**Greenhouse crop monitoring robot**

**Who and why**
- Our research group studies tomatoes in soilless houses. We need a robot that patrols the aisles, films the plants and logs the climate.
- We build ten a year for our own trials, and change the instruments often.

**Job**
- Follow a dark strip on the aisle floor at 0.3 m/s or more.
- Film ahead and along both rows from at least 1.1 m up. A second, fixed camera watches one row.
- Log temperature, humidity and CO2 in free air, and light from above.
- Carry 10 kg of extra instruments at waist height, refitted without drilling.

**Limits**
- At most 650 mm wide, 1,100 long and 1,600 high.
- Turns within a 1.3 m circle at the row's end.
- At most 115 kg without extra instruments.
- 24 V supply; 5 hours at 100 W.

**Surroundings**
- Concrete, often damp, with lips up to 10 mm.
- 5 to 45 °C; electrical equipment protected to IP54.

**People nearby**
- Driving forward into someone, it presses with at most 150 N until it stands still. It must then be able to back away.
- Emergency stops within reach from front and rear; no single electrical fault may defeat them.
- One person can roll it away with no power.
- It charges while switched off, and can't drive while plugged in.

**Upkeep**
- Energy store and electronics come out without taking down anything above them.

**Making**
- We have a general workshop for machining, welding, sheet, printing and woodwork. Local firms cast, mould, forge, extrude, grind, cut gears and coat.

## Design

**Turning where the row ends**

The 1.3 m circle decides the running gear. With car steering, a 381 mm wheelbase and 35 degrees of lock, the rear axle's middle runs on a radius of 381 / tan 35 = 544 mm. The outer bumper corner then sweeps about 1,045 mm, a circle of 2.1 m. Two driven wheels with casters would turn well enough, but only part of the weight would give grip on damp concrete. I drive all four wheels and steer by skidding. The farthest point from the centre is the nose, at 552 mm, so the circle is 1.10 m.

Skidding costs torque. I plan with 90 kg, but the sum of the pieces comes nearer 103, so I size for 113 kg with instruments: 277 N a wheel. At a friction of 0.8 each tyre grips with 222 N. Sideways drag acts at 190 mm from the middle and drive at 198 mm, so 0.69 of that grip must be drive: 2 x 153 N x 0.13 m = 40 N m a side.

Four gearmotors would avoid chains, but each is 213 mm long and two won't lie end to end in a base 282 mm wide inside. I use one 200 W motor a side, across the base above the axles, the left one in front and the right one behind. A 50:1 gearhead and 18 to 36 teeth make 100:1. The motor's 0.64 N m becomes 0.64 x 100 x 0.7 = 44.8 N m, which I rate at 44, with 66 at peak. At 2,280 rpm the 260 mm tyres run at 0.31 m/s. A second chain links the two axles. If the whole 66 N m went through it, its pull at 27.4 mm radius would be 2.4 kN, against about 8.9 kN breaking load for this 06B size.

Each stub axle is C45, 20 mm thick, in two 6004 bearings. A sideways 222 N at the tread and the 277 N of weight bend it by 36 N m at the hub's keyway: 56 MPa. The outer bearing's seat sees about as much. At the sprocket's keyway the chains' pull at 44 N m adds to it, and makes 68 MPa at most. The notch about doubles that, and C45 bears some 250 in rotating bending. The outer bearing locates the axle; the inner one floats, so the bay's tolerance can't preload the pair.

The base is 3 mm steel, cut and folded, under an aluminium lid. A one-piece tub would leave little room for a straight screwdriver between the bulkheads, which stand 176 mm apart. I split it down the middle, build a whole drive into each half, then join them with a strip underneath. Two stays with spigots line each bulkhead's bores up with the wall's, with no fold between them.

**Stopping on a shin**

At 0.31 m/s the switch takes 3 mm of travel, relay and brakes 60 ms or 19 mm, and skidding at a friction of 0.6 another 8. That makes 30 mm of the bumper's 40; the rest is for wet floors. At 0.35 m/s the robot would overrun the stroke below a friction of about 0.4, so the drivers are set to the lower speed. The 0.6 N m brakes hold 60 N m a side at the wheels; this stop needs 43.

The line sensor must look down ahead of everything, under a skirt that keeps daylight out. Fixed to the base, its nose would meet a shin 107 mm before the bumper did. I hang the nose from the bumper bar, so both give way together. A rolled guard inside the skirt reaches down to 30 mm, so a toe pushes the bumper in.

A push that low acts 114 mm under the rods. In plain bushes 57 mm long, friction would be four times the coefficient times the push, so they jam at 0.25. I take linear ball bushes. A knock on one corner skews the bar; a slot in one rod's eye takes up the 3.3 mm by which the bar falls short. The two springs press with 31 N at rest and 84 N at full stroke. A cone on each rod's tail forces its switch's contacts open, one in each stop channel.

A small caster under the nose props the front. Made rigid, it would lift the front wheels off on any rise, so it slides up 15 mm on two pins against light springs. If the robot tips that far over its front wheels, the guard falls 29 of its 30 mm.

**Weight low, instruments high**

Two sealed 12 V, 35 Ah batteries hold 840 Wh for the 500 needed. Lithium would save much of their 21 kg, but the mass limit allows them, and they stand low between the bulkheads. Charging gas needs 4.7 cm² of opening in and out; six floor slots give 9 and a cowl on the deck 8.

A welded mast would be stiffer for its weight, but every new instrument would mean drilling. I use sawn 30 x 30 slotted aluminium profile with bought brackets and slot nuts. The mast's two posts are 950 mm long, with a shelf at 850 mm.

The dome camera faces forward at 1,272 mm, with its pan axis level, so the usual view passes through the bubble's crown. Pan is 170 degrees each way and tilt 90; the blind wedge points at the roof. The tilt motor, 65 g at 33 mm, loads the pan axis with 0.02 N m of its 0.1. The climate sensor stands behind the dome in a ventilated shield.

**Ten a year, and damp air**

Ten a year pays for no moulds. Boxes and brackets are laser-cut and folded, which asks for open corners; sealant closes those of the sealed boxes. Round pieces are turned. The dome's housing, ring and liner and the bumper's corners are sintered nylon, since they are curved. Motors, chains, sprockets, tyres, bearings, switches, cameras and electronics are bought, except the controller board.

Cabinet, power box, console, sensor box and dome have foam seals. The leads reach the cabinet by ten kinds of connector, so only the two cameras' can be swapped. The lens lead leaves its block on the tilt axis, where it only twists, and a slip ring takes the camera's leads through the pan motor.

**Putting it together, and getting back in**

The two drive halves come first, then floor strip, battery pack, front end with caster and bumper, and lid. Frame, console, cabinet and head follow, and the wheels last. For the batteries, seven screws free the rear panel and two the tray's chock; with its plug pulled, the tray then slides out 460 mm. Two screws open the cabinet.

**Against the brief**

- Size: met, 570 x 978 x 1,431 mm of the 650 x 1,100 x 1,600 allowed. The edges asked for below must keep to the 80 mm of width and 122 of length still free. Turning circle: met, 1.10 m.
- Mass: about 103 of the 115 kg allowed, by estimate, and more with the edges asked for below; to be weighed.
- Speed: 0.31 m/s, as contact force asks. That is only 3% over the need, and loaded tyres roll a little short, so it is to be timed. Turning torque is 40 of 44 N m, a thin margin: above a friction of 0.88, turning draws on the motors' peak.
- Supply: 24 V met; 5 hours at 100 W uses 60% of nominal capacity, to be tested with aged batteries.
- Instruments: 10 kg is to be load-tested; the slots need no drilling. Console and speaker leave only a narrow strip of shelf free, so most must hang from the profiles.
- Floor: a 10 mm lip passes under the skirt, at 20 mm, and within the caster's lift. There is no suspension, so a wheel may lift. Strip following is to be tested.
- Cameras: met, lens at 1,272 mm for the 1,100 asked, both rows in view, and a fixed camera on the left. At full tilt the dome's ring and liner narrow the view.
- Climate and light: met, all four are measured. On the mast's end the light sensor would stand 56 mm lower than the stop button beside it, which could shade it. So it stands on the sensor box's roof, at 1,393 mm: its own 38 mm lift it past the button's 1,417, and it stays out of the way of a hand reaching for the button.
- IP54: specified for each unit, and to be tested on the gasketed boxes. The base itself isn't tight, since it has drains and a vent. So every electrical unit in it or in the open, main fuse, battery plug and speaker included, is bought to IP54. The batteries are the exception: their gas must get out, so only their poles are sealed, one by the link fuse and three by boots packed with silicone grease. Those seals have to pass the same test. Panel buttons and screens are tight only in front, so the console stands on a gasket, and its leads pass the shelf through a split seal.
- 5 to 45 °C: to be tested, above all the fan-cooled cabinet.
- Contact force: 84 N from the springs, of 150 allowed; impact and switches are to be measured. If the blow passes 150 N, the nose's rim needs a softer strip than its 3 mm tape switch. Of the 40 mm stroke, 3 + 19 mm leave 18 for skidding, enough down to a friction of 0.27 if the 60 ms hold. Below that the robot overruns it, so the whole stop has to be measured on the wettest floor. Guarding of sides and rear: missed. They have no bumper, so a turning tail is unguarded. They need a soft switching edge, outside the tyres and on the battery door, in a stop loop that backing away doesn't mute; what carries it past the tyres, and a turning speed that lets the robot stop within the edge's give, have to be worked out.
- Backing away: met, at 0.05 m/s, by two hold-to-run buttons. Someone pinned in front, alone, can reach neither the one on the rear console nor the reset button there. So a second one stands beside the mast's stop button, and after a bumper stop, pressing either also resets the relay. Letting go drops it again, so the robot can't set off at the person it has just freed; only the reset button lets it drive on.
- Emergency stops: one at the mast's top, 520 mm behind the nose's tip, and one on the rear console, 230 mm in from the rear handle, both within an arm's length; two-channel loops, with fault tests to do.
- Rolling by hand: one handle frees both brakes; the push needed is to be tested. Turning it drags the tyres sideways: at a friction of 0.8 that takes 154 N m about the front axle, or 250 N across the rear handle. That is hard for one person, so a trolley to lift one end has to be worked out.
- Charging: the socket feeds the batteries ahead of the isolator, and its extra pin blocks the drives. Met.
- Access: met for the batteries, the cabinet and the power box, whose cover lifts off by six screws. The motor drivers' screws sit on the bulkheads, at least 285 mm in from the end panels, and a motor lies across the way from either end. That leaves the room under it, with the battery tray out; reaching them there is to be tested. If it fails, the drivers must go on a plate that slides out.
- Ten a year: met, with no mould for the pieces we make.

The model that follows doesn't have the switching edges for sides and rear. They hold up its release.

design.py (build123d, millimetres) builds the pieces and their assembly, and ends with product, the parts list, where each made piece names the folder of its shop programs. Its other words: bodies: what moves as one, the first standing still; joins: how the copies of a body hold; joints: a tree, each at 0 in the pose drawn; after: joints that move first; holds_by: the pair that keeps a setting, or hand, or load; stops: copies that meet at the end of a range; loops: pins that close a linkage; couples: gears, screws, belts and cables; followers: pushed along until they touch; rolls: how it runs on the floor; springs: their two ends; cables: drawn only; order: each copy with the way it comes from, and how far; show: about six seconds of the product at work; comes_out: pulls right out; along: threaded on before the wire is fixed; carries: the load of its use; yearly: how many are made in a year; spec: the ratings, loads, sizes and flows of such a product; drives: what moves each axis; tools: tool points with their payload. Part 1 of 5:

FILE: design.py
"""Greenhouse crop monitoring robot: a skid-steered line follower with a camera mast. It drives toward -y; +x is its left side."""

import math
from functools import cache

from build123d import *


LEFT, REAR, UP = Vector(1, 0, 0), Vector(0, 1, 0), Vector(0, 0, 1)
RIGHT, FRONT, DOWN = -LEFT, -REAR, -UP
BOTH = (1, -1)
CLEAR = {3: 3.4, 4: 4.5, 5: 5.5, 6: 6.6, 8: 9}  # clearance holes, ISO 273 medium
CLINCH = {3: 4.2, 4: 5.4, 5: 6.4, 6: 8.7}  # holes of self-clinching nuts
COUNTERSINK = 2.24  # diameters, ISO 10642
THIN, MEDIUM, THICK, PLATE = 1.5, 2, 3, 5  # sheet; the inside bend radius is one thickness
ALLOY_R = 4  # but 3 mm aluminium needs more
SEAM = 0.4  # gap at the corners of folded boxes
RUN_OUT = 4  # drilled depth under a blind thread
WASHER = 1.6  # M6 and M8 washers
FOAM, FOAM_SQUEEZE = 6, 2  # gaskets of door and sensor box, and battery pads
GASKET, GASKET_SEAT, BEAD = 3, 2, 6  # foam gaskets, free and squeezed, and the sealant bead in the corners of boxes
EAR = 3  # mounting lugs of bought units

# Wheels
WHEELBASE, TRACK, AXLE_Z = 381, 397, 130
TYRE_D, TYRE_W, BEAD_D, BEAD_W = 260, 85, 102, 65  # tyre 3.00-4
TYRE_BORE, TYRE_BEAD_W = 99, 69  # its foam core is stretched over the rim and clamped between the flanges: 60 N m wet
TREAD_BLOCKS, TREAD_DEPTH, TREAD_GROOVE = 36, 3, 3.5
RIM_D, RIM_BORE, RIM_WEB, RING_BORE, SPOKE_W = 130, 92, 28, 116, 12
WHEEL_PCD, HUB_D, HUB_FLANGE_D, HUB_FLANGE, HUB_PILOT, HUB_L = 62, 40, 80, 12, 4, 41
HUB_X = TRACK / 2 - BEAD_W / 2

# Base
BASE_W, BASE_FRONT, BASE_REAR, BASE_BOTTOM, DECK_Z = 288, -350, 380, 63, 340
WALL_X, FLOOR_Z = BASE_W / 2 - THICK, BASE_BOTTOM + THICK
LEDGE_X, LEDGE_SETBACK, CHIN, CHIN_Z = 188, 35, 42, 112
PANEL_FLANGE, PANEL_SCREW_Y, PANEL_SCREW_Z = 30, 17, (180, 318)
PANEL_PLAY = 0.5  # a side, for folds and powder
STRIP, STRIP_SCREWS = (174, 460), [(79, y) for y in (-210, -105, 0, 105, 210)]  # joins the tub's halves under the floor; its screws stand beside the battery tray
RELEASE_AT, RELEASE_PULL, BOWDEN_R = (-20, 350), 15, 30  # handle that frees both brakes, and the bends of its Bowden cables
LID_W, LID_Z, LID_SKIRT, LID_SCREW_X, LID_SCREW_Z = 298, 350, 19, (-90, 0, 90), 339
HANDLE_D, HANDLE_W, HANDLE_OUT, HANDLE_R, HANDLE_Z, HANDLE_THREAD = 12, 210, 40, 16, 312, 12
PORT_D, PORT_AT = 46, (104, 230)  # cable port in the front panel
PORT_LEADS = [(0, 0, 5), (9, -4, 4)]
DECK_PORT_AT = (0, 80)  # cable port in the lid
DECK_LEADS = [(-12, 8, 6), (-2, 14, 6), (13, -2, 7), (9, 9, 7), (2, -12, 8), (-11, -6, 6)]  # place and diameter of each lead in its seal
# Charging gas: 12 cells of 35 Ah on boost need 0.17 m3 of air an hour, and 4.7 cm2 in and out (EN 62485-2). The floor's drains give 9, the cowl 8.
DRAINS, DRAIN = [(124, y) for y in (-230, 0, 230)], (36, 4)  # in each chain bay
COWL_AT, COWL_D, COWL_BORE, COWL_H, COWL_PCD = (-95, 325), 68, 40, 30, 56  # at the top of the battery bay
LEAD_PORT_D, CHIN_PORTS = 10, [(s * 60, 20, CHIN_Z - 20) for s in BOTH]  # ways in for the leads of line sensor and nose trim

# Drive of the left side; the right side is the same, turned half round
BULKHEAD_X, BULKHEAD_TOP, BULKHEAD_FOOT, BULKHEAD_Y = 88, 338, 27, (-290, 240)
BAY_X = BULKHEAD_X + THICK
BAY = WALL_X - BAY_X
FOOT_SCREWS = [(106, y) for y in (-270, -100, 60, 130)]
FOOT_SHIM = 1  # peeled to fit, once the dowel stays have set the bulkhead
FOOT_RELIEF = 90  # no foot lies under the motor chain
SWITCH_NOTCH = (30, 58, 137)  # depth, height and middle of the bumper switch's room
BULKHEAD_WINDOWS = [(84, 110, (-95, 160)), (76, 100, (104, 150)), (74, 46, (0, 115)), (64, 56, (-125, 275))]
AXLE_D, COLLAR_D, BEARING_D, BEARING_W, SEAL_D, SEAL_W = 20, 25, 42, 12, 37, 7  # bearing 6004, lip seal 25 x 37 x 7
# The outer bearing locates the axle, between a shoulder and a circlip; the inner one floats, so that the bay's tolerance preloads neither.
BEARING_PRESS, BEARING_SLIP, END_FLOAT = 0.02, 0.03, 1.5  # seats N7 and G7
CLIP_LAND, CLIP_GROOVE, CLIP_D, CLIP_T = 2, 1.85, 44.5, 1.75  # circlip DIN 472 42 x 1.75
HOUSING_D, HOUSING_FLANGE_D, HOUSING_FLANGE, SPIGOT_D, SPIGOT_L, HOUSING_PCD = 52, 84, 8, 48, 5, 66
SEAT_Z = CLIP_LAND + CLIP_GROOVE
HOUSING_L, FLOATING_L = SEAT_Z + BEARING_W + 1 + SEAL_W + 1.5, BEARING_W + END_FLOAT + 2.5
HOUSING_X = BASE_W / 2 - SPIGOT_L
OUTER_BEARING_X, INNER_BEARING_X = HOUSING_X + SEAT_Z, BAY_X - BEARING_W
KEY, KEYWAY_DEPTH, KEYWAY_TOP, HUB_KEY = 6, 3.5, 12.8, 28  # parallel keys DIN 6885
SPACER_D, SPROCKET_GAP = 26, 4
SPACER_L = OUTER_BEARING_X - WALL_X + SPROCKET_GAP
SPROCKET_L, SPROCKET_HUB, TOOTH_W = 18, 43, 5.3  # stock sprockets, whose supplier bores them and turns their hubs to these sizes
INNER_SPACER_L = BAY - SPROCKET_GAP - 2 * SPROCKET_L
AXLE_X = INNER_BEARING_X + 1
AXLE_THREAD, AXLE_THREAD_L = 16, 25
PITCH, ROLLER_D, LINK_H, SMALL_TEETH, LARGE_TEETH = 9.525, 6.35, 8.2, 18, 36  # chain ISO 606 06B
SPROCKET_X = (WALL_X - SPROCKET_GAP - 2 * SPROCKET_L, WALL_X - SPROCKET_GAP - SPROCKET_L)
MOTOR_CENTRES, MOTOR_LEAN = 183.7, 25  # a chain of 66 links
MOTOR_Y = -WHEELBASE / 2 - MOTOR_CENTRES * math.sin(math.radians(MOTOR_LEAN))
MOTOR_Z = AXLE_Z + MOTOR_CENTRES * math.cos(math.radians(MOTOR_LEAN))
MOTOR_X, MOTOR_D, MOTOR_PILOT, MOTOR_PCD, MOTOR_NOTCH = BULKHEAD_X - PLATE, 80, 60, 70, 40  # size 80 planetary gearbox
MOTOR_PLATE_Y, MOTOR_PLATE_Z, ADJUST = (-46, 72), (-68, 40), 8
MOTOR_SLOTS = [(y, -54) for y in (-30, 0, 30, 60)] + [(60, z) for z in (-15, 24)]
STAY_D, TENSIONER_D, TENSIONER_L, TENSIONER_COLLAR, TENSIONER_Y, TAKE_UP = 16, 50, 34, 14, 45, 35
TENSIONER_Z = AXLE_Z + PITCH / 2 / math.sin(math.pi / SMALL_TEETH) + LINK_H / 2 + TENSIONER_D / 2
STAYS = [(0, 186), (-170, 318)]
DOWEL_STAYS = [(-272, 88), (222, 84)]  # their spigots set the bulkhead's bearing bores to the wall's, with no fold between
DOWEL_D, DOWEL_L, DOWEL_PLAY = 10, 2.5, 0.1
DRIVER_Z, DRIVER_HOLES = 298, (130, 50)

# Batteries, size U1
BATTERY, POLES, POLE_D, POLE_H, BOOT_H = (132, 197, 165), (42, 73), 14, 5, 13  # with M6 insert terminals
BATTERY_Y = BATTERY[1] / 2
POLE_Y = BATTERY_Y - POLES[1]
TRAY_W, TRAY_Y, TRAY_H, TRAY_FRONT, TRAY_SCREW = 142, (-248, 258), 20, -256, (44, 322)
KEEPER_D, KEEPER_HEAD, KEEPER_NECK, KEEPER_Y = 12, 20, TRAY_H + 0.5, 248
KEEPER_X = TRAY_W / 2 + 0.5 + KEEPER_D / 2
LUG_Y, LUG_L, LUG_H = -240, 20, 8  # between front and rear keepers the tray runs 460
CHOCK_W, CHOCK_BACK = 110, 332
TAB_Y, TAB_W, TAB_H, GRIP_Z, FUSE_Z, FUSE_HOLES = 275, 120, 130, 102, 66, 76
PLUG, PLUG_Z, PLUG_HOLES = (81, 37, 16), 29, [(21, -9.5), (21, 9.5)]
BATTERY_Z = FLOOR_Z + THICK
STRAP_Y, STRAP_H = (size + FOAM - FOAM_SQUEEZE for size in BATTERY[1:])
STRAP_W, STRAP_TONGUE, STRAP_BRIDGE, STRAP_SCREW_Y = 30, 8, 5, 219
BATTERY_STOP_W, BATTERY_STOP_FOOT, CASE_PLAY = 64, 34, 4  # slots take up the cases' tolerance
STUDS = [(x, 221) for x in (-23, 23)]
LINK_FUSE_L = 46  # from its pole to its lead
PAD_Y, PAD_Z, PAD_L = 150, 50, 70
TERMINAL_Y, TERMINAL_HOLES = -275, 84

# Frame of 30 x 30 profile with 8 mm slots
SECTION, SLOT, LIP, SLOT_ROOM, SLOT_DEPTH, CORE_D, CAP = 30, 8.2, 2.2, 16.5, 9, 6.8, 3
HALF = SECTION / 2
FRAME_W = 380
FRAME_X, CROSS_L = FRAME_W / 2 - HALF, FRAME_W - 2 * SECTION
RAIL_FRONT, RAIL_L, RAIL_TOP, RAIL_SCREW_Y = -342, 725, DECK_Z + SECTION, (-295, -20, 100, 325)
POST_Y, POST_L, REAR_POST_Y, SHELF_Z, BEARER_Y = -55, 950, 165, 850, -240
POST_TOP, REAR_POST_L, SHELF_RAIL_L = RAIL_TOP + POST_L, SHELF_Z - SECTION - RAIL_TOP, REAR_POST_Y - POST_Y
HEAD_Z, LOW_CROSS_Z = 1272, 425
SMALL_BRACKET, LARGE_BRACKET, BRACKET_W, BRACKET_T, BRACKET_EDGE = 28, 45, 28, 4.5, 9
CLIP_Z = (956, 1149)
SHELF_W, SHELF_SCREWS = 316, [(95, POST_Y), (140, REAR_POST_Y)]

# Bumper
# At 0.31 m/s the robot stops in 30: 3 for the switch, 19 in the 60 ms of relay and brakes, 8 skidding at a friction of 0.6. The rest is for wet floors
BUMPER_W, BUMPER_Y, BUMPER_Z, STROKE = 570, -420, 171, 40
CORNER_L, CORNER_D, CORNER_T, CORNER_H, CORNER_NOSE, CORNER_SCREW_X = 80, 78, 28, 40, 11, 232
BAR_L, FACING_L = BUMPER_W - 2 * CORNER_T, BUMPER_W - 2 * CORNER_L
# The bar pivots on two rods under it, so that a knock on one corner pushes one rod straight in
ROD_X, ROD_D, ROD_HEAD, PLAY = 121, 12, 20, 0.1
ROD_CHROME, STOP_PIN = 0.03, (4, 20)  # the rods are ground under size, and plated up to g6
PIVOT_D, PIVOT_FLANGE, PIVOT_SLOT = 10, 2, 4  # the right rod's slot takes up the 3.3 that the skewed bar falls short
PIVOT_L, PIVOT_X = PIVOT_FLANGE + ROD_HEAD + 0.3, (ROD_X, -ROD_X - 1.5)
ROD_Z = BUMPER_Z - HALF - PIVOT_FLANGE - ROD_HEAD / 2
GUIDE_D, GUIDE_L, GUIDE_FLANGE, GUIDE_HOLES = 21, 57, (27, 42), 32  # linear ball bush LMH12L: a plain one would jam under a knock low on the nose
BUMPER_GAP = BASE_FRONT - BUMPER_Y - HALF
ROD_L = BASE_FRONT - BUMPER_Y + THICK + GUIDE_L
STOP_PIN_AT = ROD_L + STOP_PIN[0] / 2  # upright, so that nothing wider than the rod passes the motor chain
BUMPER_SPRING = dict(wire=1.4, outer=20, active_coils=8, free_length=84, fitted_length=BASE_FRONT - BUMPER_Y - ROD_HEAD / 2)
SPRING_SPIGOT_D, SPRING_SPIGOT_L = BUMPER_SPRING["outer"] - 2 * BUMPER_SPRING["wire"] - 0.6, 4  # centres the spring on the rod's head
SHANK_AT = ROD_HEAD / 2 + SPRING_SPIGOT_L
BUFFER_D = 20
# A cone on each rod's tail drives its switch's plunger in, and the rod holds it there. The contacts open at 1.8 of lift and are forced open at 3.2,
# which is 3.1 and 5.5 of stroke
CAM_LIFT, CAM_ANGLE, CAM_ROLLER_R = 4, 30, 6
SWITCH, SWITCH_HOLES, SWITCH_REACH, SWITCH_PILLAR = (45, 30, 16), 20, 35, 65  # reach: from its screws to the roller's tip
ROD_R = (ROD_D - ROD_CHROME) / 2
SWITCH_X, SWITCH_Y = ROD_X - ROD_R + CAM_LIFT - SWITCH_REACH, BASE_FRONT + THICK + SWITCH_PILLAR
CAM_L = CAM_LIFT / math.tan(math.radians(CAM_ANGLE))
CAM_START = SWITCH_Y + SWITCH[2] / 2 - BUMPER_Y - CAM_L - CAM_ROLLER_R * math.tan(math.radians(CAM_ANGLE / 2))
LEDGE_Y, LEDGE_T, SENSOR_PLATE, SENSOR_TABS = -408, 6, (480, 22), (-150, 150)
GUARD_X, GUARD, GUARD_SCREWS, EYE_HOLES = (96, 229), (36, 22, 50), (17, 28), (14, 36)
JUNCTION_HOLES = 92

# Nose: its shell hangs under the bumper bar and has the bar's whole stroke. The caster stands on the base, inside the shell.
NOSE_Y, NOSE_R, NOSE_Z, NOSE_T = -440, 109, 129, 4
NOSE_GAP, NOSE_SPACER_X, NOSE_SPACER_D = 12, 70, 28  # gap: to the front panel at the end of the stroke
NOSE_UNDER, NOSE_LEG, NOSE_SPACER_L = NOSE_Z - NOSE_T, BASE_FRONT - NOSE_Y - STROKE - NOSE_GAP, BUMPER_Z - HALF - NOSE_Z
BAND_H, TRIM_H, TRIM_T, SKIRT_Z, SKIRT_SCREW_Z, SKIRT_ANGLES = 35, 16, 3, (20, 108), 99, (-65, -25, 25, 65)
SKIRT_LEG_SCREW = 26
NOSE_GUARD_R, NOSE_GUARD_Z = NOSE_R - 2 * MEDIUM, 30  # what passes under the guard passes under the line sensor too
CASTER_Y, CASTER_D, CASTER_H, CASTER_TRAIL, CASTER_PLATE, CASTER_HOLES, CASTER_LIFT = -397, 63, 82, 24, 60, 45, 15
CARRIER, PIN_X, PIN_D = (170, 76), 70, 10
PIN_TOP, CASTER_BEND, CASTER_FLANGE, CASTER_BRACKET_SCREWS = CASTER_H + 30, 5, (130, 42), [(x, 136) for x in (-54, -18, 18, 54)]
SLEEVE_D, SLEEVE_NOSE, SLEEVE_TAIL, SLEEVE_FLANGE_D, BUSH_FLANGE, SLEEVE_PCD = 14, 14, 46, 30, 5, 24  # the bushes reach down to the wheel's axle
PIN_L = PIN_TOP - CASTER_H + SLEEVE_TAIL
CASTER_SPRING = dict(wire=1.2, outer=19, active_coils=4, free_length=36, fitted_length=PIN_TOP - CASTER_H - THICK)
HANGER_Y, HANGER_W, HANGER_BOTTOM, HANGER_FLANGE, LINE_SCREW = -500, 110, 34, 18, (40, 46)  # clear of the caster's swing at full stroke
LEAD_CLIP_AT = (NOSE_GUARD_R - MEDIUM, 22, 46)

# Cabinet, from the middle of its lower back edge
DOOR_Y, DOOR_LAP, DOOR_GAP, DOOR_SCREW_Y, DOOR_SCREW_Z = -210, 20, 1, -197, (100, 430)
LATCH_GAP = 1.5  # the swing takes 0.45 of it, the powder 0.16 and the folds 0.6
DOOR_STEP, DOOR_THREAD_L, DOOR_UNSCREWED = (7, 3.5), 5, 13 * 360  # stepped screws seat on the cabinet, and don't draw the door's flange in
CABINET_AT, CABINET = Vector(0, -92, RAIL_TOP + SECTION), (332, -DOOR_Y - THIN - FOAM + FOAM_SQUEEZE, 448)
GASKET_W = 10
HINGE_D, HINGE_Z, HINGE_KNUCKLES, DOOR_SWING = 4.2, (24, 424), 9, 153  # its leaves lie folded under the door's left flange
HINGE_AT = (CABINET[0] / 2 + HINGE_D / 2, DOOR_Y + DOOR_LAP + HINGE_D / 2 + 0.3)
HINGE_SCREW_Z, LEAF_SCREW_Z = (64, 224, 384), (44, 404)  # into the cabinet's leaf and the door's
COMPUTER_AT, COMPUTER_HOLES, KEYHOLE_AT = (46, 163), (112, 196), (-94, 132)
CABINET_SCREW_X, BEARER_SCREW_X = 145, 120
CABINET_SPACER = POST_Y - HALF - CABINET_AT.Y
CHASSIS, CHASSIS_Z, CHASSIS_HOLES, STANDOFF = (304, 170), 245, (280, 150), 12  # electronics plate
CHASSIS_Y = -STANDOFF - THICK
DIN_X, DIN_L, DIN_HOLES, DIN_W, DIN_H = -61, 170, 150, 35, 7.5  # rail EN 60715 TH35
MODULE_X = {"Terminal row": -125, "Converter": -88, "Safety relay": -55, "Network switch": -28, "Radio": 2}
END_STOP_X = (-143, 20)
BOARD, BOARD_X, BOARD_HOLES, BOARD_T, BOARD_R = (110, 90), 88, (100, 80), 1.6, 2
FAN_AT, OUTLET_AT, VENT_D, VENT_HOLES, FAN_T = (-88, 105), (95, 375), 70, 71.5, 25  # 80 mm fan frame
GLAND_HOLE, DECK_GLAND_X, DECK_SOCKET_Z, MAST_SOCKET_Z = 16.3, (-15, 20, 55, 90), 125, (350, 380)
# Each lead has a connector of its own kind, so that no plug fits a socket of another job: its kind, thread, key's angle and places
CONNECTORS = {
    "Safety": ("M16 14-pole, 3 A", 16, 0, [(DECK_GLAND_X[0], DECK_SOCKET_Z)]),
    "Supply": ("M12 T-coded 4-pole, 12 A, with the live contacts sunk in the plug", 12, 40, [(DECK_GLAND_X[1], DECK_SOCKET_Z)]),
    "Contactor": ("M12 A-coded 8-pole, 2 A", 12, 80, [(DECK_GLAND_X[2], DECK_SOCKET_Z)]),
    "Signal": ("M12 A-coded 17-pole, 1.5 A", 12, 120, [(DECK_GLAND_X[3], DECK_SOCKET_Z)]),
    "Head": ("M16 19-pole, 2 A", 16, 160, [(-85, MAST_SOCKET_Z[1])]),
    "Network": ("M12 D-coded 4-pole, shielded, for PoE Ethernet", 12, 200, [(x, MAST_SOCKET_Z[1]) for x in (-55, -25)]),
    "Screen": ("M12 B-coded 5-pole, 4 A", 12, 240, [(5, MAST_SOCKET_Z[1])]),
    "USB": ("screw-locked USB-C", 14, 280, [(35, MAST_SOCKET_Z[1])]),
    "Coaxial": ("type N coaxial 50 ohm, to 6 GHz", 16, None, [(5, MAST_SOCKET_Z[0])]),
    "Console": ("M12 A-coded 12-pole, 1.5 A", 12, 320, [(35, MAST_SOCKET_Z[0])]),
}
SOCKET_BACK, PLUG_OUT = 8, 42  # from the wall's outer face

# Power box on the rear deck, from the middle of its foot
POWER_AT, POWER, POWER_FOOT, POWER_SCREW_X, POWER_GLAND_Y = Vector(0, 90, LID_Z), (280, 200, 102), 18, (-110, 0, 110), -55
CONTACTOR_AT, RESISTOR_AT, BUS_AT, POWER_HOLES = (-90, -45), (-90, 15), (85, 10), 76
ISOLATOR_AT, ISOLATOR_HOLES, FUSES_AT, SOCKET_AT, BUTTON_HOLE = (-40, 52), 48, [(18, 52), (100, 52)], (60, 52), 22.3
BREATHER_AT = (-110, 84)

# Console and speaker on the shelf
CONSOLE_AT, CONSOLE, CONSOLE_KNEE, CONSOLE_SLOPE = Vector(0, 45, SHELF_Z + THICK), (220, 115, 137), 59, 40
CONSOLE_FOOT, CONSOLE_SCREW_Y = 18, (20, 90)
SCREEN_AT, SCREEN_CUT, SCREEN_HOLES = (-32, 68), (111, 87), (126, 92)
REAR_STOP_AT, RESET_AT, BACK_OFF_AT = (72, 97), (54, 42), (88, 42)
LAMP_AT, AERIAL_AT, LAMP_HOLE = (25, 62), (90, 62), 12.3
SPEAKER, SPEAKER_HOLES, SPEAKER_FOOT_Y = (228, 32, 32), 140, 27
SHELF_PORT_D, SHELF_PORT_Y = 30, (90, 0)  # they pass the plugs of console and speaker
CONSOLE_LEADS = [(0, 0, 5), (9, 2, 6), (-7, -4, 4)]  # in the seal of the console's port

# Dome camera, along its own axis from the face of the cross member
DOME_R, DOME_H, DOME_FLOOR, DOME_BORE, DOME_MOUNT_X = 113, 26, 4.5, 82, 72
BEZEL_H, BEZEL_TOP_R, BEZEL_PCD, DIMPLE_R = 13, 106, 192, 95
BUBBLE_R, BUBBLE_H, BUBBLE_T, BUBBLE_FLANGE_R = 84, 52, 2.5, 90
BUBBLE_SPHERE = (BUBBLE_R**2 + BUBBLE_H**2) / (2 * BUBBLE_H)
BUBBLE_CENTRE = DOME_H + BEZEL_H + BUBBLE_H - BUBBLE_SPHERE
CONDUIT_OUT, CONDUIT_W, CONDUIT_Z = 132, 44, 14
DOME_SEAL_D, DOME_SEAL, DOME_GROOVE = 172, 4, 2.7  # a foam ring, squeezed by a third
CONDUIT_BORE = 11
GIMBAL_D, GIMBAL_STATOR, GIMBAL_L, GIMBAL_PCD, PAN_Z, TILT_Z, TILT_X = 35, 10, 16, 22, 8, 52, 41
YOKE_Z, YOKE_W, YOKE_TAIL, LINER_POSTS = PAN_Z + GIMBAL_L, 36, 62, (-36, -56)
CAMERA_HUB_Y, YOKE_HOLE = 50, 8
SLIP_RING_D, SLIP_RING_Z = 6.4, (3, 17, 22)  # sunk in the pan motor's hollow shaft, so that its leads bend over behind the lens block's swing
LINER_SPHERE, LINER_R, LINER_SLOT = 88, 77, 46
LENS_D, LENS_OUT, LENS_BLOCK, LENS_BACK, LENS_HOLES = 40, 26, 32, 12, 20
LENS_SEAT_W, LENS_EAR = 24, (-8, 13)  # the bracket's seat is narrow enough to stay inside the block's swing

# Sensor box, from the right end of its lower front edge, and stop button
BOX_AT, BOX = Vector(-15, POST_Y + HALF, 1143), (200, 78, 250)
BOX_SCREWS, BOX_POST_SCREW_Z, BOX_COVER_SCREWS, BOX_COVER_LAP = (40, 130), 1180, (40, 160), 22
BOX_COVER_Y, BOX_COVER_LIP, BOX_COVER_PLAY = BOX[1] + FOAM - FOAM_SQUEEZE, 8.5, 0.2  # its inner face; the lips keep its long edges flat on the gasket
WINDOW_AT, WINDOW, WINDOW_OPENING = (42, 131), (64, 164), (36, 140)
WINDOW_STANDOFF, WINDOW_FOAM = 8, 5  # the frame seats on blind standoffs, and the pane squeezes its gasket by 30%
PANE_SEAT = WINDOW_STANDOFF - THIN - THICK
CROP_CAMERA_AT, UNIT_HOLES, BOX_GLANDS, BOX_STANDOFF = (125, 175), 66, [(30, 70), (55, 190)], 8
LIGHT_AT = (60, 25)  # on the box's roof, where the stop button can't shade it
CLIMATE_X, CLIMATE_OUT, CLIMATE_HOLES, CLIMATE_FOOT, SHIELD_D = -55, 130, 36, 4, 80  # in free air behind the dome
STOP_BOX_AT, STOP_BOX, STOP_LID = Vector(-122, -32, 1326), (117, 75, 36), 19  # from the middle of the stop button
MAST_BACK_OFF_X = -42  # the back-off button beside it, over the post
STOP_BRACKET_W, STOP_BRACKET_SCREWS, STOP_BRACKET_Y = 56, 32, 20


# Features


def at(point, way=UP, x_dir=None):
    """The place whose z axis points that way."""
    return Location(Plane(Vector(point), x_dir or (LEFT if abs(way.X) < 0.9 else UP), way))


def grid(across, along):
    return [(i * across / 2, j * along / 2) for i in BOTH for j in BOTH]


def ring(pcd, count=4, start=45):
    return [(pcd / 2 * math.cos(a), pcd / 2 * math.sin(a)) for a in (math.radians(start + 360 * k / count) for k in range(count))]


def about(size, middle=0):
    return middle - size / 2, middle + size / 2


def outline(points, radius=0):
    with BuildSketch() as sketch:
        Polygon(*points, align=None)
        if radius:
            fillet(sketch.vertices(), radius)
    return sketch.sketch


def rounded(width, height, radius, middle=(0, 0)):
    with BuildSketch() as sketch:
        with Locations(middle):
            RectangleRounded(width, height, radius)
    return sketch.sketch


def slots(length, width, points, angle=90):
    with BuildSketch() as sketch:
        with Locations(*points):
            SlotCenterToCenter(length, width, rotation=angle)
    return sketch.sketch


def bent(points, t, radius=None):
    """Section of bent sheet: the points trace one face, and the metal lies on their left."""
    face = [Vector(p) for p in points]
    normals = [(b - a).normalized().rotate(Axis.Z, 90) for a, b in zip(face, face[1:])]
    mitres = [normals[0], *((m + n) / (1 + m.dot(n)) for m, n in zip(normals, normals[1:])), normals[-1]]
    back = [p + m * t for p, m in zip(face, mitres)]
    with BuildSketch() as sketch:
        Polygon(*face, *back[::-1], align=None)
        for k, (m, n) in enumerate(zip(normals, normals[1:]), 1):
            outer, inner = (face[k], back[k]) if m.cross(n).Z > 0 else (back[k], face[k])
            fillet(sketch.vertices().sort_by_distance(inner)[0], radius or t)
            fillet(sketch.vertices().sort_by_distance(outer)[0], (radius or t) + t)
    return sketch.sketch


def channel(width, left, right, t, radius=None):
    return bent([(-width / 2, left), (-width / 2, 0), (width / 2, 0), (width / 2, right)], t, radius)


def along_x(sketch, start, end, mode=Mode.ADD):
    """Extrudes a sketch in (y, z)."""
    extrude(Plane.YZ.offset(start) * sketch, end - start, dir=LEFT, mode=mode)


def along_y(sketch, start, end, mode=Mode.ADD):
    """Extrudes a sketch in (x, z)."""
    extrude(Plane.XZ.offset(-start) * sketch, end - start, dir=REAR, mode=mode)


def along_z(sketch, start, end, mode=Mode.ADD):
    extrude(Plane.XY.offset(start) * sketch, end - start, dir=UP, mode=mode)


def turn(profile, mode=Mode.ADD):
    """Revolves points (radius, z) about z."""
    revolve(Plane.XZ * outline(profile), Axis.Z, mode=mode)


def block(xs, ys, zs, mode=Mode.ADD):
    with Locations((min(xs), min(ys), min(zs))):
        Box(*(abs(b - a) for a, b in (xs, ys, zs)), align=Align.MIN, mode=mode)


def pegs(d, length, points, way=UP, mode=Mode.ADD):
    with Locations(*(at(p, way) for p in points)):
        Cylinder(d / 2, length, align=(Align.CENTER, Align.CENTER, Align.MIN), mode=mode)


def holes(d, depth, points, way=UP):
    pegs(d, depth, points, way, Mode.SUBTRACT)


def blind_thread(d, core, depth, point, way):
    """A tapped hole, with the drill's run-out and point under it."""
    holes(d, depth, [point], way)
    holes(core, depth + RUN_OUT, [point], way)
    with Locations(at(Vector(point) + way * (depth + RUN_OUT), way)):
        Cone(core / 2, 0, 0.3 * core, align=(Align.CENTER, Align.CENTER, Align.MIN), mode=Mode.SUBTRACT)


def countersunk(d, depth, points):
    """Screw holes, down from the points."""
    holes(CLEAR[d], depth, points, DOWN)
    with Locations(*(at(p, DOWN) for p in points)):
        Cone(COUNTERSINK * d / 2, 0, COUNTERSINK * d / 2, align=(Align.CENTER, Align.CENTER, Align.MIN), mode=Mode.SUBTRACT)


def pan(width, length, depth, t, ends=None):
    """A tray folded up from z = 0, with relieved corners; ends: the depth of the walls across y, if it differs."""
    ends = ends or depth
    with BuildPart() as tray:
        along_y(channel(width, depth, depth, t), *about(length - 4 * t))
        along_x(channel(length, ends, ends, t), *about(width - 4 * t))
        for s in BOTH:
            block((s * width / 2, s * (width / 2 - t)), about(length - 2 * t - 2 * SEAM), (2 * t, depth))
            block(about(width), (s * length / 2, s * (length / 2 - t)), (2 * t, ends))
    return tray.part


def make_corner_seal(depth, t=THIN):
    """A bead of sealant that closes the seam and the relief in a corner of a pan, about the corner of its floor."""
    with BuildPart() as bead:
        along_z(outline([(0, 0), (BEAD, 0), (0, BEAD)]), 0, depth - t)
        chamfer(bead.edges().group_by(Axis.Z)[0].sort_by(SortBy.LENGTH)[:2], 0.6 * t)
    return bead.part


def frame_gasket(width, height, t):
    with BuildPart() as gasket:
        along_z(rounded(width, height, 2), 0, t)
        along_z(rounded(width - 2 * GASKET_W, height - 2 * GASKET_W, 5), 0, t, Mode.SUBTRACT)
    return gasket.part


def sleeve(outer, bore, length, edge=0.3):
    with BuildPart() as tube:
        Cylinder(outer / 2, length, align=(Align.CENTER, Align.CENTER, Align.MIN))
        holes(bore, length, [(0, 0, 0)])
        if edge:
            chamfer(tube.edges().filter_by(GeomType.CIRCLE), edge)
    return tube.part


def lugs(length, width, points, d):
    """The foot of a bought unit."""
    along_z(rounded(length, width, 2), 0, EAR)
    holes(CLEAR[d], EAR, points)


# Base


AXLE_YS = (-WHEELBASE / 2, WHEELBASE / 2)
HOUSING_HOLES = [(y + u, AXLE_Z + v) for y in AXLE_YS for u, v in ring(HOUSING_PCD)]
MOTOR_PLATE_HOLES = [(MOTOR_Y + u, MOTOR_Z + v) for u, v in MOTOR_SLOTS]
DRIVER_SCREWS = [(u, DRIVER_Z + v) for u, v in grid(*DRIVER_HOLES)]
PANEL_SCREWS = [(y, z) for y in (BASE_FRONT + PANEL_SCREW_Y, BASE_REAR - PANEL_SCREW_Y) for z in PANEL_SCREW_Z]
SWITCH_FIXINGS = [(s * SWITCH_X, z) for s in BOTH for z in about(SWITCH_HOLES, ROD_Z)]


def tub_side(s):
    """Half of the floor, one wall and its ledge; s is 1 on the left and -1 on the right. Each takes its drive before the two are joined."""
    with BuildPart() as tub:
        under, wall, out = DECK_Z - THICK, s * WALL_X, LEFT * s
        section = [(SEAM / 2, BASE_BOTTOM), (BASE_W / 2, BASE_BOTTOM), (BASE_W / 2, under), (LEDGE_X, under)]
        along_y(bent([(s * x, z) for x, z in section[::s]], THICK), BASE_FRONT, BASE_REAR)
        for end, inward in ((BASE_FRONT, 1), (BASE_REAR, -1)):
            chin = end + inward * CHIN
            along_x(outline([(end, BASE_BOTTOM), (chin, BASE_BOTTOM), (chin, CHIN_Z - CHIN + 2), (end, CHIN_Z + 2)]), *about(BASE_W), Mode.SUBTRACT)
        block((s * (FRAME_X - HALF), s * LEDGE_X), (BASE_FRONT, BASE_FRONT + LEDGE_SETBACK), (under, DECK_Z), Mode.SUBTRACT)
        holes(SPIGOT_D + 0.2, THICK, [(wall, y, AXLE_Z) for y in AXLE_YS], out)
        holes(CLINCH[6], THICK, [(wall, y, z) for y, z in HOUSING_HOLES], out)
        holes(CLEAR[6], THICK, [(wall, s * y, z) for y, z in STAYS], out)
        holes(DOWEL_D + DOWEL_PLAY, THICK, [(wall, s * y, z) for y, z in DOWEL_STAYS], out)
        holes(CLEAR[5], THICK, [(wall, y, z) for y, z in PANEL_SCREWS], out)
        holes(CLEAR[6], THICK, [(s * FRAME_X, y, under) for y in RAIL_SCREW_Y])
        holes(CLEAR[6], THICK, [(s * x, s * y, BASE_BOTTOM) for x, y in FOOT_SCREWS])
        holes(CLINCH[5], THICK, [(s * TRAY_SCREW[0], TRAY_SCREW[1], BASE_BOTTOM)])
        holes(5, THICK, [(s * KEEPER_X, y, BASE_BOTTOM) for y in about(2 * KEEPER_Y)])
        along_z(slots(*DRAIN, [(s * x, y) for x, y in DRAINS]), BASE_BOTTOM, FLOOR_Z, Mode.SUBTRACT)
        holes(5, THICK, [(s * x, y, BASE_BOTTOM) for x, y in STRIP_SCREWS])  # tapped: the bulkhead slides in over them
        holes(CLEAR[3], THICK, [(s * TERMINAL_HOLES / 2, TERMINAL_Y, BASE_BOTTOM)])
    return tub.part


def make_left_tub_side():
    return tub_side(1)


def make_right_tub_side():
    return tub_side(-1)


def make_floor_strip():
    with BuildPart() as strip:
        along_z(rounded(*STRIP, 5), 0, THICK)
        holes(CLEAR[5], THICK, [(s * x, y) for s in BOTH for x, y in STRIP_SCREWS])
    return strip.part


def end_panel():
    """What both end panels share: the outer face lies on y = 0, and the flanges point to +y."""
    side = WALL_X - PANEL_PLAY
    flat = side - 2 * THICK
    with BuildPart() as panel:
        along_z(channel(2 * side, PANEL_FLANGE, PANEL_FLANGE, THICK), CHIN_Z + 4, DECK_Z - 2 * THICK)
        along_x(bent([(0, LID_Z - 2 * MEDIUM), (0, CHIN_Z), (CHIN + 2, CHIN_Z - CHIN - 2)], THICK), -flat, flat)
        along_x(bent([(4, CHIN_Z - 4), (CHIN + 2, CHIN_Z - CHIN - 2)], THICK), -side, side)
        holes(CLINCH[5], 2 * WALL_X, [(-WALL_X, PANEL_SCREW_Y, z) for z in PANEL_SCREW_Z], LEFT)
        holes(CLEAR[5], THICK, [(x, 0, HANDLE_Z) for x in about(HANDLE_W)], REAR)
    return panel.part


def make_front_panel():
    with BuildPart() as panel:
        add(end_panel())
        holes(PORT_D, THICK, [(PORT_AT[0], 0, PORT_AT[1])], REAR)
        holes(CLINCH[4], THICK, [(x, 0, LID_SCREW_Z) for x in LID_SCREW_X], REAR)
        holes(ROD_D + 1, THICK, [(s * ROD_X, 0, ROD_Z) for s in BOTH], REAR)
        holes(4, THICK, [(s * ROD_X, 0, z) for s in BOTH for z in about(GUIDE_HOLES, ROD_Z)], REAR)
        holes(CLINCH[6], THICK, [(s * ROD_X, 0, BUMPER_Z) for s in BOTH], REAR)
        holes(CLEAR[4], THICK, [(x, 0, z) for x, z in SWITCH_FIXINGS], REAR)
        holes(CLINCH[5], THICK, [(x, 0, z) for x, z in CASTER_BRACKET_SCREWS], REAR)
        inward = (REAR + UP).normalized()
        holes(LEAD_PORT_D, 3 * THICK, [Vector(p) - inward * THICK for p in CHIN_PORTS], inward)
    return panel.part


def make_rear_panel():  # the battery door
    with BuildPart() as panel:
        add(end_panel())
        holes(CLEAR[4], THICK, [(x, 0, LID_SCREW_Z) for x in LID_SCREW_X], REAR)
    return panel.part


POWER_FEET = [(x, y) for x in POWER_SCREW_X for y in about(POWER[1] + POWER_FOOT + 4)]
POWER_UNITS = [(u, y) for x, y in (CONTACTOR_AT, RESISTOR_AT, BUS_AT) for u in about(POWER_HOLES, x)]
LID_Y = (BASE_FRONT - MEDIUM, BASE_REAR - THICK - GASKET_SEAT)
COWL_SCREWS = ring(COWL_PCD, 3, 90)


def make_lid():
    """Laps over the front panel, and seals against the rear one; its skirts are sealed to the tub's ledges. The base is serviced by its end panels."""
    front, rear = LID_Y
    with BuildPart() as lid:
        add(at((0, (front + rear) / 2, LID_Z), DOWN) * pan(LID_W, rear - front, LID_Z - DECK_Z, MEDIUM, LID_SKIRT))
        for s in BOTH:
            block((s * (WALL_X - 2 * THICK - 1), s * LID_W), (rear - MEDIUM, rear), (LID_Z - LID_SKIRT, DECK_Z + 0.5), Mode.SUBTRACT)
        holes(CLEAR[4], MEDIUM, [(x, front, LID_SCREW_Z) for x in LID_SCREW_X], REAR)
        holes(CLINCH[4], MEDIUM, [(x, rear, LID_SCREW_Z) for x in LID_SCREW_X], FRONT)
        holes(CLINCH[4], MEDIUM, [POWER_AT + p for p in POWER_FEET + POWER_UNITS], DOWN)
        holes(PORT_D, MEDIUM, [(*DECK_PORT_AT, LID_Z)], DOWN)
        holes(BUTTON_HOLE, MEDIUM, [(*RELEASE_AT, LID_Z)], DOWN)
        holes(COWL_BORE, MEDIUM, [(*COWL_AT, LID_Z)], DOWN)
        holes(CLEAR[4], MEDIUM, [Vector(*COWL_AT, LID_Z) + p for p in COWL_SCREWS], DOWN)
    return lid.part


def make_deck_seal():
    """A bead of sealant along the foot of the lid's skirt, so that the gutter beside the rail drains at its ends."""
    with BuildPart() as bead:
        along_y(outline([(0, 0), (BEAD, 0), (0, BEAD)]), *about(LID_Y[1] - BASE_FRONT))
    return bead.part


def make_cowl_gasket():
    with BuildPart() as gasket:
        add(sleeve(COWL_D, COWL_BORE, GASKET, 0))
        holes(CLEAR[4], GASKET, COWL_SCREWS)
    return gasket.part


def make_lid_gasket():
    with BuildPart() as gasket:
        along_z(rounded(2 * (WALL_X - 3 * THICK), 2 * (LID_Z - 2 * MEDIUM - LID_SCREW_Z), 1), 0, GASKET)
        holes(CLEAR[4], GASKET, [(x, 0) for x in LID_SCREW_X])
    return gasket.part


def make_handle():
    with BuildPart() as handle:
        with BuildLine() as path:
            FilletPolyline((-HANDLE_W / 2, 0), (-HANDLE_W / 2, -HANDLE_OUT), (HANDLE_W / 2, -HANDLE_OUT), (HANDLE_W / 2, 0), radius=HANDLE_R)
        with BuildSketch(Plane((-HANDLE_W / 2, 0, 0), z_dir=FRONT)):
            Circle(HANDLE_D / 2)
        sweep(path=path.line)
        for x in about(HANDLE_W):
            blind_thread(5, 4.2, HANDLE_THREAD, (x, 0, 0), FRONT)
    return handle.part


# Drive


def make_bulkhead():  # inner wall of a chain bay
    """Its corner is cut away, so that the motor slides out by the end panel."""
    front, rear = BULKHEAD_Y
    sole = FLOOR_Z + FOOT_SHIM
    nose, chin, root = MOTOR_Y + MOTOR_PLATE_Y[0], MOTOR_Z + MOTOR_PLATE_Z[0], sole + 2 * THICK
    back, seat = MOTOR_Y + MOTOR_NOTCH, MOTOR_Z - MOTOR_NOTCH
    with BuildPart() as wall:
        along_y(bent([(BULKHEAD_X, AXLE_Z), (BULKHEAD_X, sole), (BULKHEAD_X + BULKHEAD_FOOT, sole)], THICK), front, rear)
        web = [(front, root), (rear, root), (rear, 180), (125, BULKHEAD_TOP), (back, BULKHEAD_TOP), (back, seat + 15), (back - 15, seat), (nose, seat), (nose, chin), (front, 205)]
        along_x(outline(web), BULKHEAD_X, BAY_X)
        along_x(slots(TAKE_UP, CLEAR[8], [(TENSIONER_Y, TENSIONER_Z - TAKE_UP / 2)]), BULKHEAD_X, BAY_X, Mode.SUBTRACT)
        for width, height, middle in BULKHEAD_WINDOWS:
            along_x(rounded(width, height, 15, middle), BULKHEAD_X, BAY_X, Mode.SUBTRACT)
        depth, height, middle = SWITCH_NOTCH
        along_x(rounded(2 * depth, height, 8, (front, middle)), BULKHEAD_X, BAY_X, Mode.SUBTRACT)
        block((BULKHEAD_X, BULKHEAD_X + BULKHEAD_FOOT), about(FOOT_RELIEF, AXLE_YS[0]), (sole, root + THICK), Mode.SUBTRACT)
        for d, points in ((SPIGOT_D + 0.2, [(y, AXLE_Z) for y in AXLE_YS]), (DOWEL_D + DOWEL_PLAY, DOWEL_STAYS[:1]), (CLEAR[6], STAYS), (CLINCH[6], HOUSING_HOLES + MOTOR_PLATE_HOLES), (3, DRIVER_SCREWS)):
            holes(d, THICK, [(BULKHEAD_X, y, z) for y, z in points], LEFT)
        along_x(slots(1, DOWEL_D + DOWEL_PLAY, DOWEL_STAYS[1:], 0), BULKHEAD_X, BAY_X, Mode.SUBTRACT)
        holes(CLINCH[6], THICK, [(x, y, sole) for x, y in FOOT_SCREWS])
    return wall.part


def make_motor_plate():  # its slots tension the motor chain
    (front, rear), (low, high) = MOTOR_PLATE_Y, MOTOR_PLATE_Z
    with BuildPart() as plate:
        along_z(outline([(low, -rear), (high, -rear), (high, -front), (low, -front)], 5), 0, PLATE)
        holes(MOTOR_PILOT + 0.2, PLATE, [(0, 0)])
        holes(CLEAR[6], PLATE, ring(MOTOR_PCD))  # as close to the pilot as the gearbox has them
        along_z(slots(ADJUST, CLEAR[6], [(z, -y) for y, z in MOTOR_SLOTS], 0), 0, PLATE, Mode.SUBTRACT)
    return plate.part


def housing(seat_d, spigot_l, end, inside):
    """From the end of its spigot; inside: the bore's outline from the far end back to the seat's floor."""
    seat, spigot, rim, body, back = seat_d / 2, SPIGOT_D / 2, HOUSING_FLANGE_D / 2, HOUSING_D / 2, spigot_l + HOUSING_FLANGE
    with BuildPart() as blank:
        turn([(seat + 0.5, 0), (spigot - 0.5, 0), (spigot, 0.5), (spigot, spigot_l), (rim - 0.5, spigot_l), (rim, spigot_l + 0.5), (rim, back - 0.5), (rim - 0.5, back),
              (body, back), (body, end - 1), (body - 1, end), *inside, (seat, inside[-1][1]), (seat, 0.5)])
        holes(CLEAR[6], back, ring(HOUSING_PCD))
    return blank.part


def bored_housing():
    """Takes a 6004 bearing and a 25 x 37 x 7 seal."""
    seal, lip, shoulder = SEAL_D / 2, 15.5, SEAT_Z + BEARING_W
    floor = shoulder + 1 + SEAL_W
    return housing(BEARING_D - BEARING_PRESS, SPIGOT_L, HOUSING_L, [(lip, HOUSING_L), (lip, floor), (seal, floor), (seal, shoulder + 0.5), (seal + 0.5, shoulder)])


def make_bearing_housing():
    with BuildPart() as grooved:
        add(bored_housing())
        holes(CLIP_D, CLIP_GROOVE, [(0, 0, CLIP_LAND)])
    return grooved.part


def make_floating_housing():  # its 6004 bearing slides in a greased seat
    return housing(BEARING_D + BEARING_SLIP, THICK, FLOATING_L, [(SEAL_D / 2, FLOATING_L), (SEAL_D / 2, BEARING_W + END_FLOAT)])


AXLE_COLLAR = (OUTER_BEARING_X + BEARING_W - AXLE_X, HUB_X - AXLE_X)
AXLE_SHOULDER = AXLE_COLLAR[1] + HUB_L - 1
KEYWAYS = [(SPROCKET_X[1] - AXLE_X, 2 * SPROCKET_L), (AXLE_COLLAR[1] + HUB_L / 2, HUB_KEY)]


def make_axle():
    r, collar, thread, end = AXLE_D / 2, COLLAR_D / 2, AXLE_THREAD / 2, AXLE_SHOULDER + AXLE_THREAD_L
    inner, outer = AXLE_COLLAR
    with BuildPart() as axle:
        turn([(0, 0), (r - 0.8, 0), (r, 0.8), (r, inner), (collar - 0.8, inner), (collar, inner + 0.8), (collar, outer - 0.5), (collar - 0.5, outer), (r, outer),
              (r, AXLE_SHOULDER - 0.8), (r - 0.8, AXLE_SHOULDER), (thread, AXLE_SHOULDER), (thread, end - 1.5), (thread - 1.5, end), (0, end)])
        blind_thread(8, 6.8, 16, (0, 0, 0), UP)
        for z, length in KEYWAYS:
            along_x(slots(length - KEY, KEY, [(0, z)]), r - KEYWAY_DEPTH, r, Mode.SUBTRACT)
    return axle.part


def make_axle_spacer():
    return sleeve(SPACER_D, AXLE_D + 0.2, SPACER_L)


def make_inner_spacer():
    return sleeve(SPACER_D, AXLE_D + 0.2, INNER_SPACER_L)


def make_axle_sleeve():  # stands in for the large sprocket on the axle without one
    return sleeve(SPACER_D, AXLE_D + 0.2, INNER_SPACER_L + SPROCKET_L)


def make_axle_washer():
    return sleeve(SPACER_D, CLEAR[8], THICK, 0)


def make_bay_stay():
    with BuildPart() as stay:
        Cylinder(STAY_D / 2, BAY, align=(Align.CENTER, Align.CENTER, Align.MIN))
        chamfer(stay.edges().filter_by(GeomType.CIRCLE), 0.5)
        blind_thread(6, 5, 15, (0, 0, 0), UP)
        blind_thread(6, 5, 15, (0, 0, BAY), DOWN)
    return stay.part


def make_dowel_stay():
    r, spigot, low, high = STAY_D / 2, DOWEL_D / 2, -DOWEL_L, BAY + DOWEL_L
    with BuildPart() as stay:
        turn([(0, low), (spigot - 0.5, low), (spigot, low + 0.5), (spigot, 0), (r - 0.5, 0), (r, 0.5), (r, BAY - 0.5), (r - 0.5, BAY), (spigot, BAY), (spigot, high - 0.5), (spigot - 0.5, high), (0, high)])
        blind_thread(6, 5, 15, (0, 0, low), UP)
        blind_thread(6, 5, 15, (0, 0, high), DOWN)
    return stay.part


def make_tensioner_pin():  # clamped in the bulkhead's slot
    collar, r, end = SPACER_D / 2, STAY_D / 2, BAY - 1
    with BuildPart() as pin:
        turn([(0, 0), (collar - 0.5, 0), (collar, 0.5), (collar, TENSIONER_COLLAR - 0.5), (collar - 0.5, TENSIONER_COLLAR), (r, TENSIONER_COLLAR), (r, end - 0.8), (r - 0.8, end), (0, end)])
        blind_thread(8, 6.8, 14, (0, 0, 0), UP)
    return pin.part


def make_tensioner():
    return sleeve(TENSIONER_D, STAY_D + 0.25, TENSIONER_L, 1)


HUB_FACE = HUB_L - HUB_PILOT


def make_hub():
    bore, boss, flange, back = AXLE_D / 2, HUB_D / 2, HUB_FLANGE_D / 2, HUB_FACE - HUB_FLANGE
    with BuildPart() as hub:
        turn([(bore + 0.6, 0), (boss - 1, 0), (boss, 1), (boss, back), (flange - 0.5, back), (flange, back + 0.5), (flange, HUB_FACE - 0.5), (flange - 0.5, HUB_FACE),
              (boss - 0.05, HUB_FACE), (boss - 0.05, HUB_L - 0.8), (boss - 0.85, HUB_L), (bore, HUB_L), (bore, 0.6)])
        block((0, KEYWAY_TOP), about(KEY), (0, HUB_L), Mode.SUBTRACT)
        holes(8, HUB_L, ring(WHEEL_PCD))
    return hub.part


def make_rim():
    """From the inner bead outward; the rim ring is its outer flange."""
    seat, lip, room, pilot, web = BEAD_D / 2, RIM_D / 2, RIM_BORE / 2, HUB_D / 2, BEAD_W - RIM_WEB
    with BuildPart() as rim:
        turn([(room + 1, -PLATE), (lip - 1, -PLATE), (lip, 1 - PLATE), (lip, -1), (lip - 1, 0), (seat, 0), (seat, BEAD_W - 1), (seat - 1, BEAD_W), (pilot + 3, BEAD_W),
              (pilot, BEAD_W - 3), (pilot, web + 0.6), (pilot + 0.6, web), (room - 2, web), (room, web - 2), (room, 1 - PLATE)])
        holes(CLEAR[8], BEAD_W, ring(WHEEL_PCD))
    return rim.part


def make_rim_ring():
    with BuildPart() as flange:
        with BuildSketch():
            Circle(RIM_D / 2)
            Circle(RING_BORE / 2, mode=Mode.SUBTRACT)
            with PolarLocations(WHEEL_PCD / 2, 4, 45):
                Circle(10)
                Rectangle((RIM_D + RING_BORE) / 4 - WHEEL_PCD / 2, SPOKE_W, align=(Align.MIN, Align.CENTER))
                Circle(CLEAR[8] / 2, mode=Mode.SUBTRACT)
        extrude(amount=PLATE)
    return flange.part

def make_battery_tray():
    """Pulls out by the battery door. Four keepers hold its walls down, and its lugs stop on them; it has a grip at each end."""
    with BuildPart() as tray:
        along_y(channel(TRAY_W, TRAY_H, TRAY_H, THICK, ALLOY_R), *TRAY_Y)
        along_x(bent([(TRAY_FRONT, TAB_H), (TRAY_FRONT, 0), (TAB_Y, 0), (TAB_Y, TAB_H)], THICK, ALLOY_R), *about(TAB_W))
        for s in BOTH:
            block((s * TRAY_W / 2, s * (TRAY_W / 2 - THICK)), (LUG_Y, LUG_Y + LUG_L), (TRAY_H, TRAY_H + LUG_H))
        holes(6, THICK, [(x, s * y) for s in BOTH for x, y in STUDS])  # for M6 flush studs
        along_y(slots(64, 26, [(0, GRIP_Z)], 0), TRAY_FRONT, TAB_Y, Mode.SUBTRACT)
        holes(CLINCH[4], THICK, [(u, TAB_Y, FUSE_Z) for u in about(FUSE_HOLES)], FRONT)
        holes(3, THICK, [(u, TAB_Y, PLUG_Z + v) for u, v in PLUG_HOLES], FRONT)
    return tray.part


def make_tray_keeper():  # screwed to the floor from above; the batteries are changed with it in place
    bore, neck, head, top = CLEAR[5] / 2, KEEPER_D / 2, KEEPER_HEAD / 2, KEEPER_NECK + PLATE
    with BuildPart() as keeper:
        turn([(bore, 0), (neck - 0.3, 0), (neck, 0.3), (neck, KEEPER_NECK), (head - 0.5, KEEPER_NECK), (head, KEEPER_NECK + 0.5), (head, top - 0.5), (head - 0.5, top), (bore, top)])
    return keeper.part


def make_tray_chock():  # locks the tray, with its screws just inside the battery door
    with BuildPart() as chock:
        along_z(rounded(CHOCK_W, CHOCK_BACK - TAB_Y, 4, (0, (CHOCK_BACK + TAB_Y) / 2)), 0, PLATE)
        holes(CLEAR[5], PLATE, [(s * TRAY_SCREW[0], TRAY_SCREW[1]) for s in BOTH])
    return chock.part


def battery_stop(*top):
    """An upright behind the batteries' end, on a slotted foot; top: the rest of its section, from the upper end."""
    with BuildPart() as stop:
        along_x(bent([*top, (STRAP_Y, 0), (STRAP_Y + BATTERY_STOP_FOOT, 0)], THICK, ALLOY_R), *about(BATTERY_STOP_W))
        along_z(slots(CASE_PLAY, CLEAR[6], STUDS), 0, THICK, Mode.SUBTRACT)
    return stop.part


def make_front_battery_stop():  # the strap's tongue lies in its slot
    with BuildPart() as stop:
        add(battery_stop((STRAP_Y, STRAP_H + PLATE + STRAP_BRIDGE)))
        block(about(STRAP_W + 1), (STRAP_Y, STRAP_Y + THICK), (STRAP_H - 1, STRAP_H + PLATE), Mode.SUBTRACT)
    return stop.part


def make_rear_battery_stop():
    end = STRAP_Y + BATTERY_STOP_FOOT
    with BuildPart() as stop:
        add(battery_stop((end, STRAP_H), (STRAP_Y, STRAP_H)))
        for s in BOTH:  # a socket passes down to the nuts
            block((s * (STRAP_W / 2 - 1), s * BATTERY_STOP_W), (STRAP_Y, end), (STRAP_H - 3 * THICK, STRAP_H), Mode.SUBTRACT)
        holes(CLINCH[6], THICK, [(0, STRAP_SCREW_Y, STRAP_H)], DOWN)
    return stop.part


def make_battery_strap():
    """With the tray out, one screw frees it and it draws out rearward. The rear battery then lifts off, and the front one slides back to its place."""
    front, rear = -STRAP_Y - THICK - STRAP_TONGUE, STRAP_Y + BATTERY_STOP_FOOT
    with BuildPart() as strap:
        along_z(rounded(STRAP_W, rear - front, 4, (0, (front + rear) / 2)), 0, PLATE)
        along_z(slots(CASE_PLAY, CLEAR[6], [(0, STRAP_SCREW_Y)]), 0, PLATE, Mode.SUBTRACT)
    return strap.part


def make_battery_pad():
    with BuildPart() as pad:
        along_z(rounded(STRAP_W, PAD_L, 4), 0, FOAM)
    return pad.part


# Frame


@cache
def profile_section():
    room, floor = SLOT_ROOM / 2, HALF - SLOT_DEPTH
    flank = [(HALF + 1, SLOT / 2), (HALF - LIP, SLOT / 2), (HALF - LIP, room), (floor + 4, room), (floor, room - 4)]
    with BuildSketch() as section:
        RectangleRounded(SECTION, SECTION, 2)
        with PolarLocations(0, 4):
            Polygon(*flank, *((x, -y) for x, y in flank[::-1]), align=None, mode=Mode.SUBTRACT)
        Circle(CORE_D / 2, mode=Mode.SUBTRACT)
        with GridLocations(23.2, 23.2, 2, 2):
            Circle(1.7, mode=Mode.SUBTRACT)
    return section.sketch


def profile(length):
    with BuildPart() as bar:
        along_z(profile_section(), 0, length)
    return bar.part


def make_rail():
    return profile(RAIL_L)


def make_post():
    return profile(POST_L)


def make_rear_post():
    return profile(REAR_POST_L)


def make_shelf_rail():
    return profile(SHELF_RAIL_L)


def make_cross_member():
    return profile(CROSS_L)


def make_bearer():
    return profile(FRAME_W - 2 * CAP)
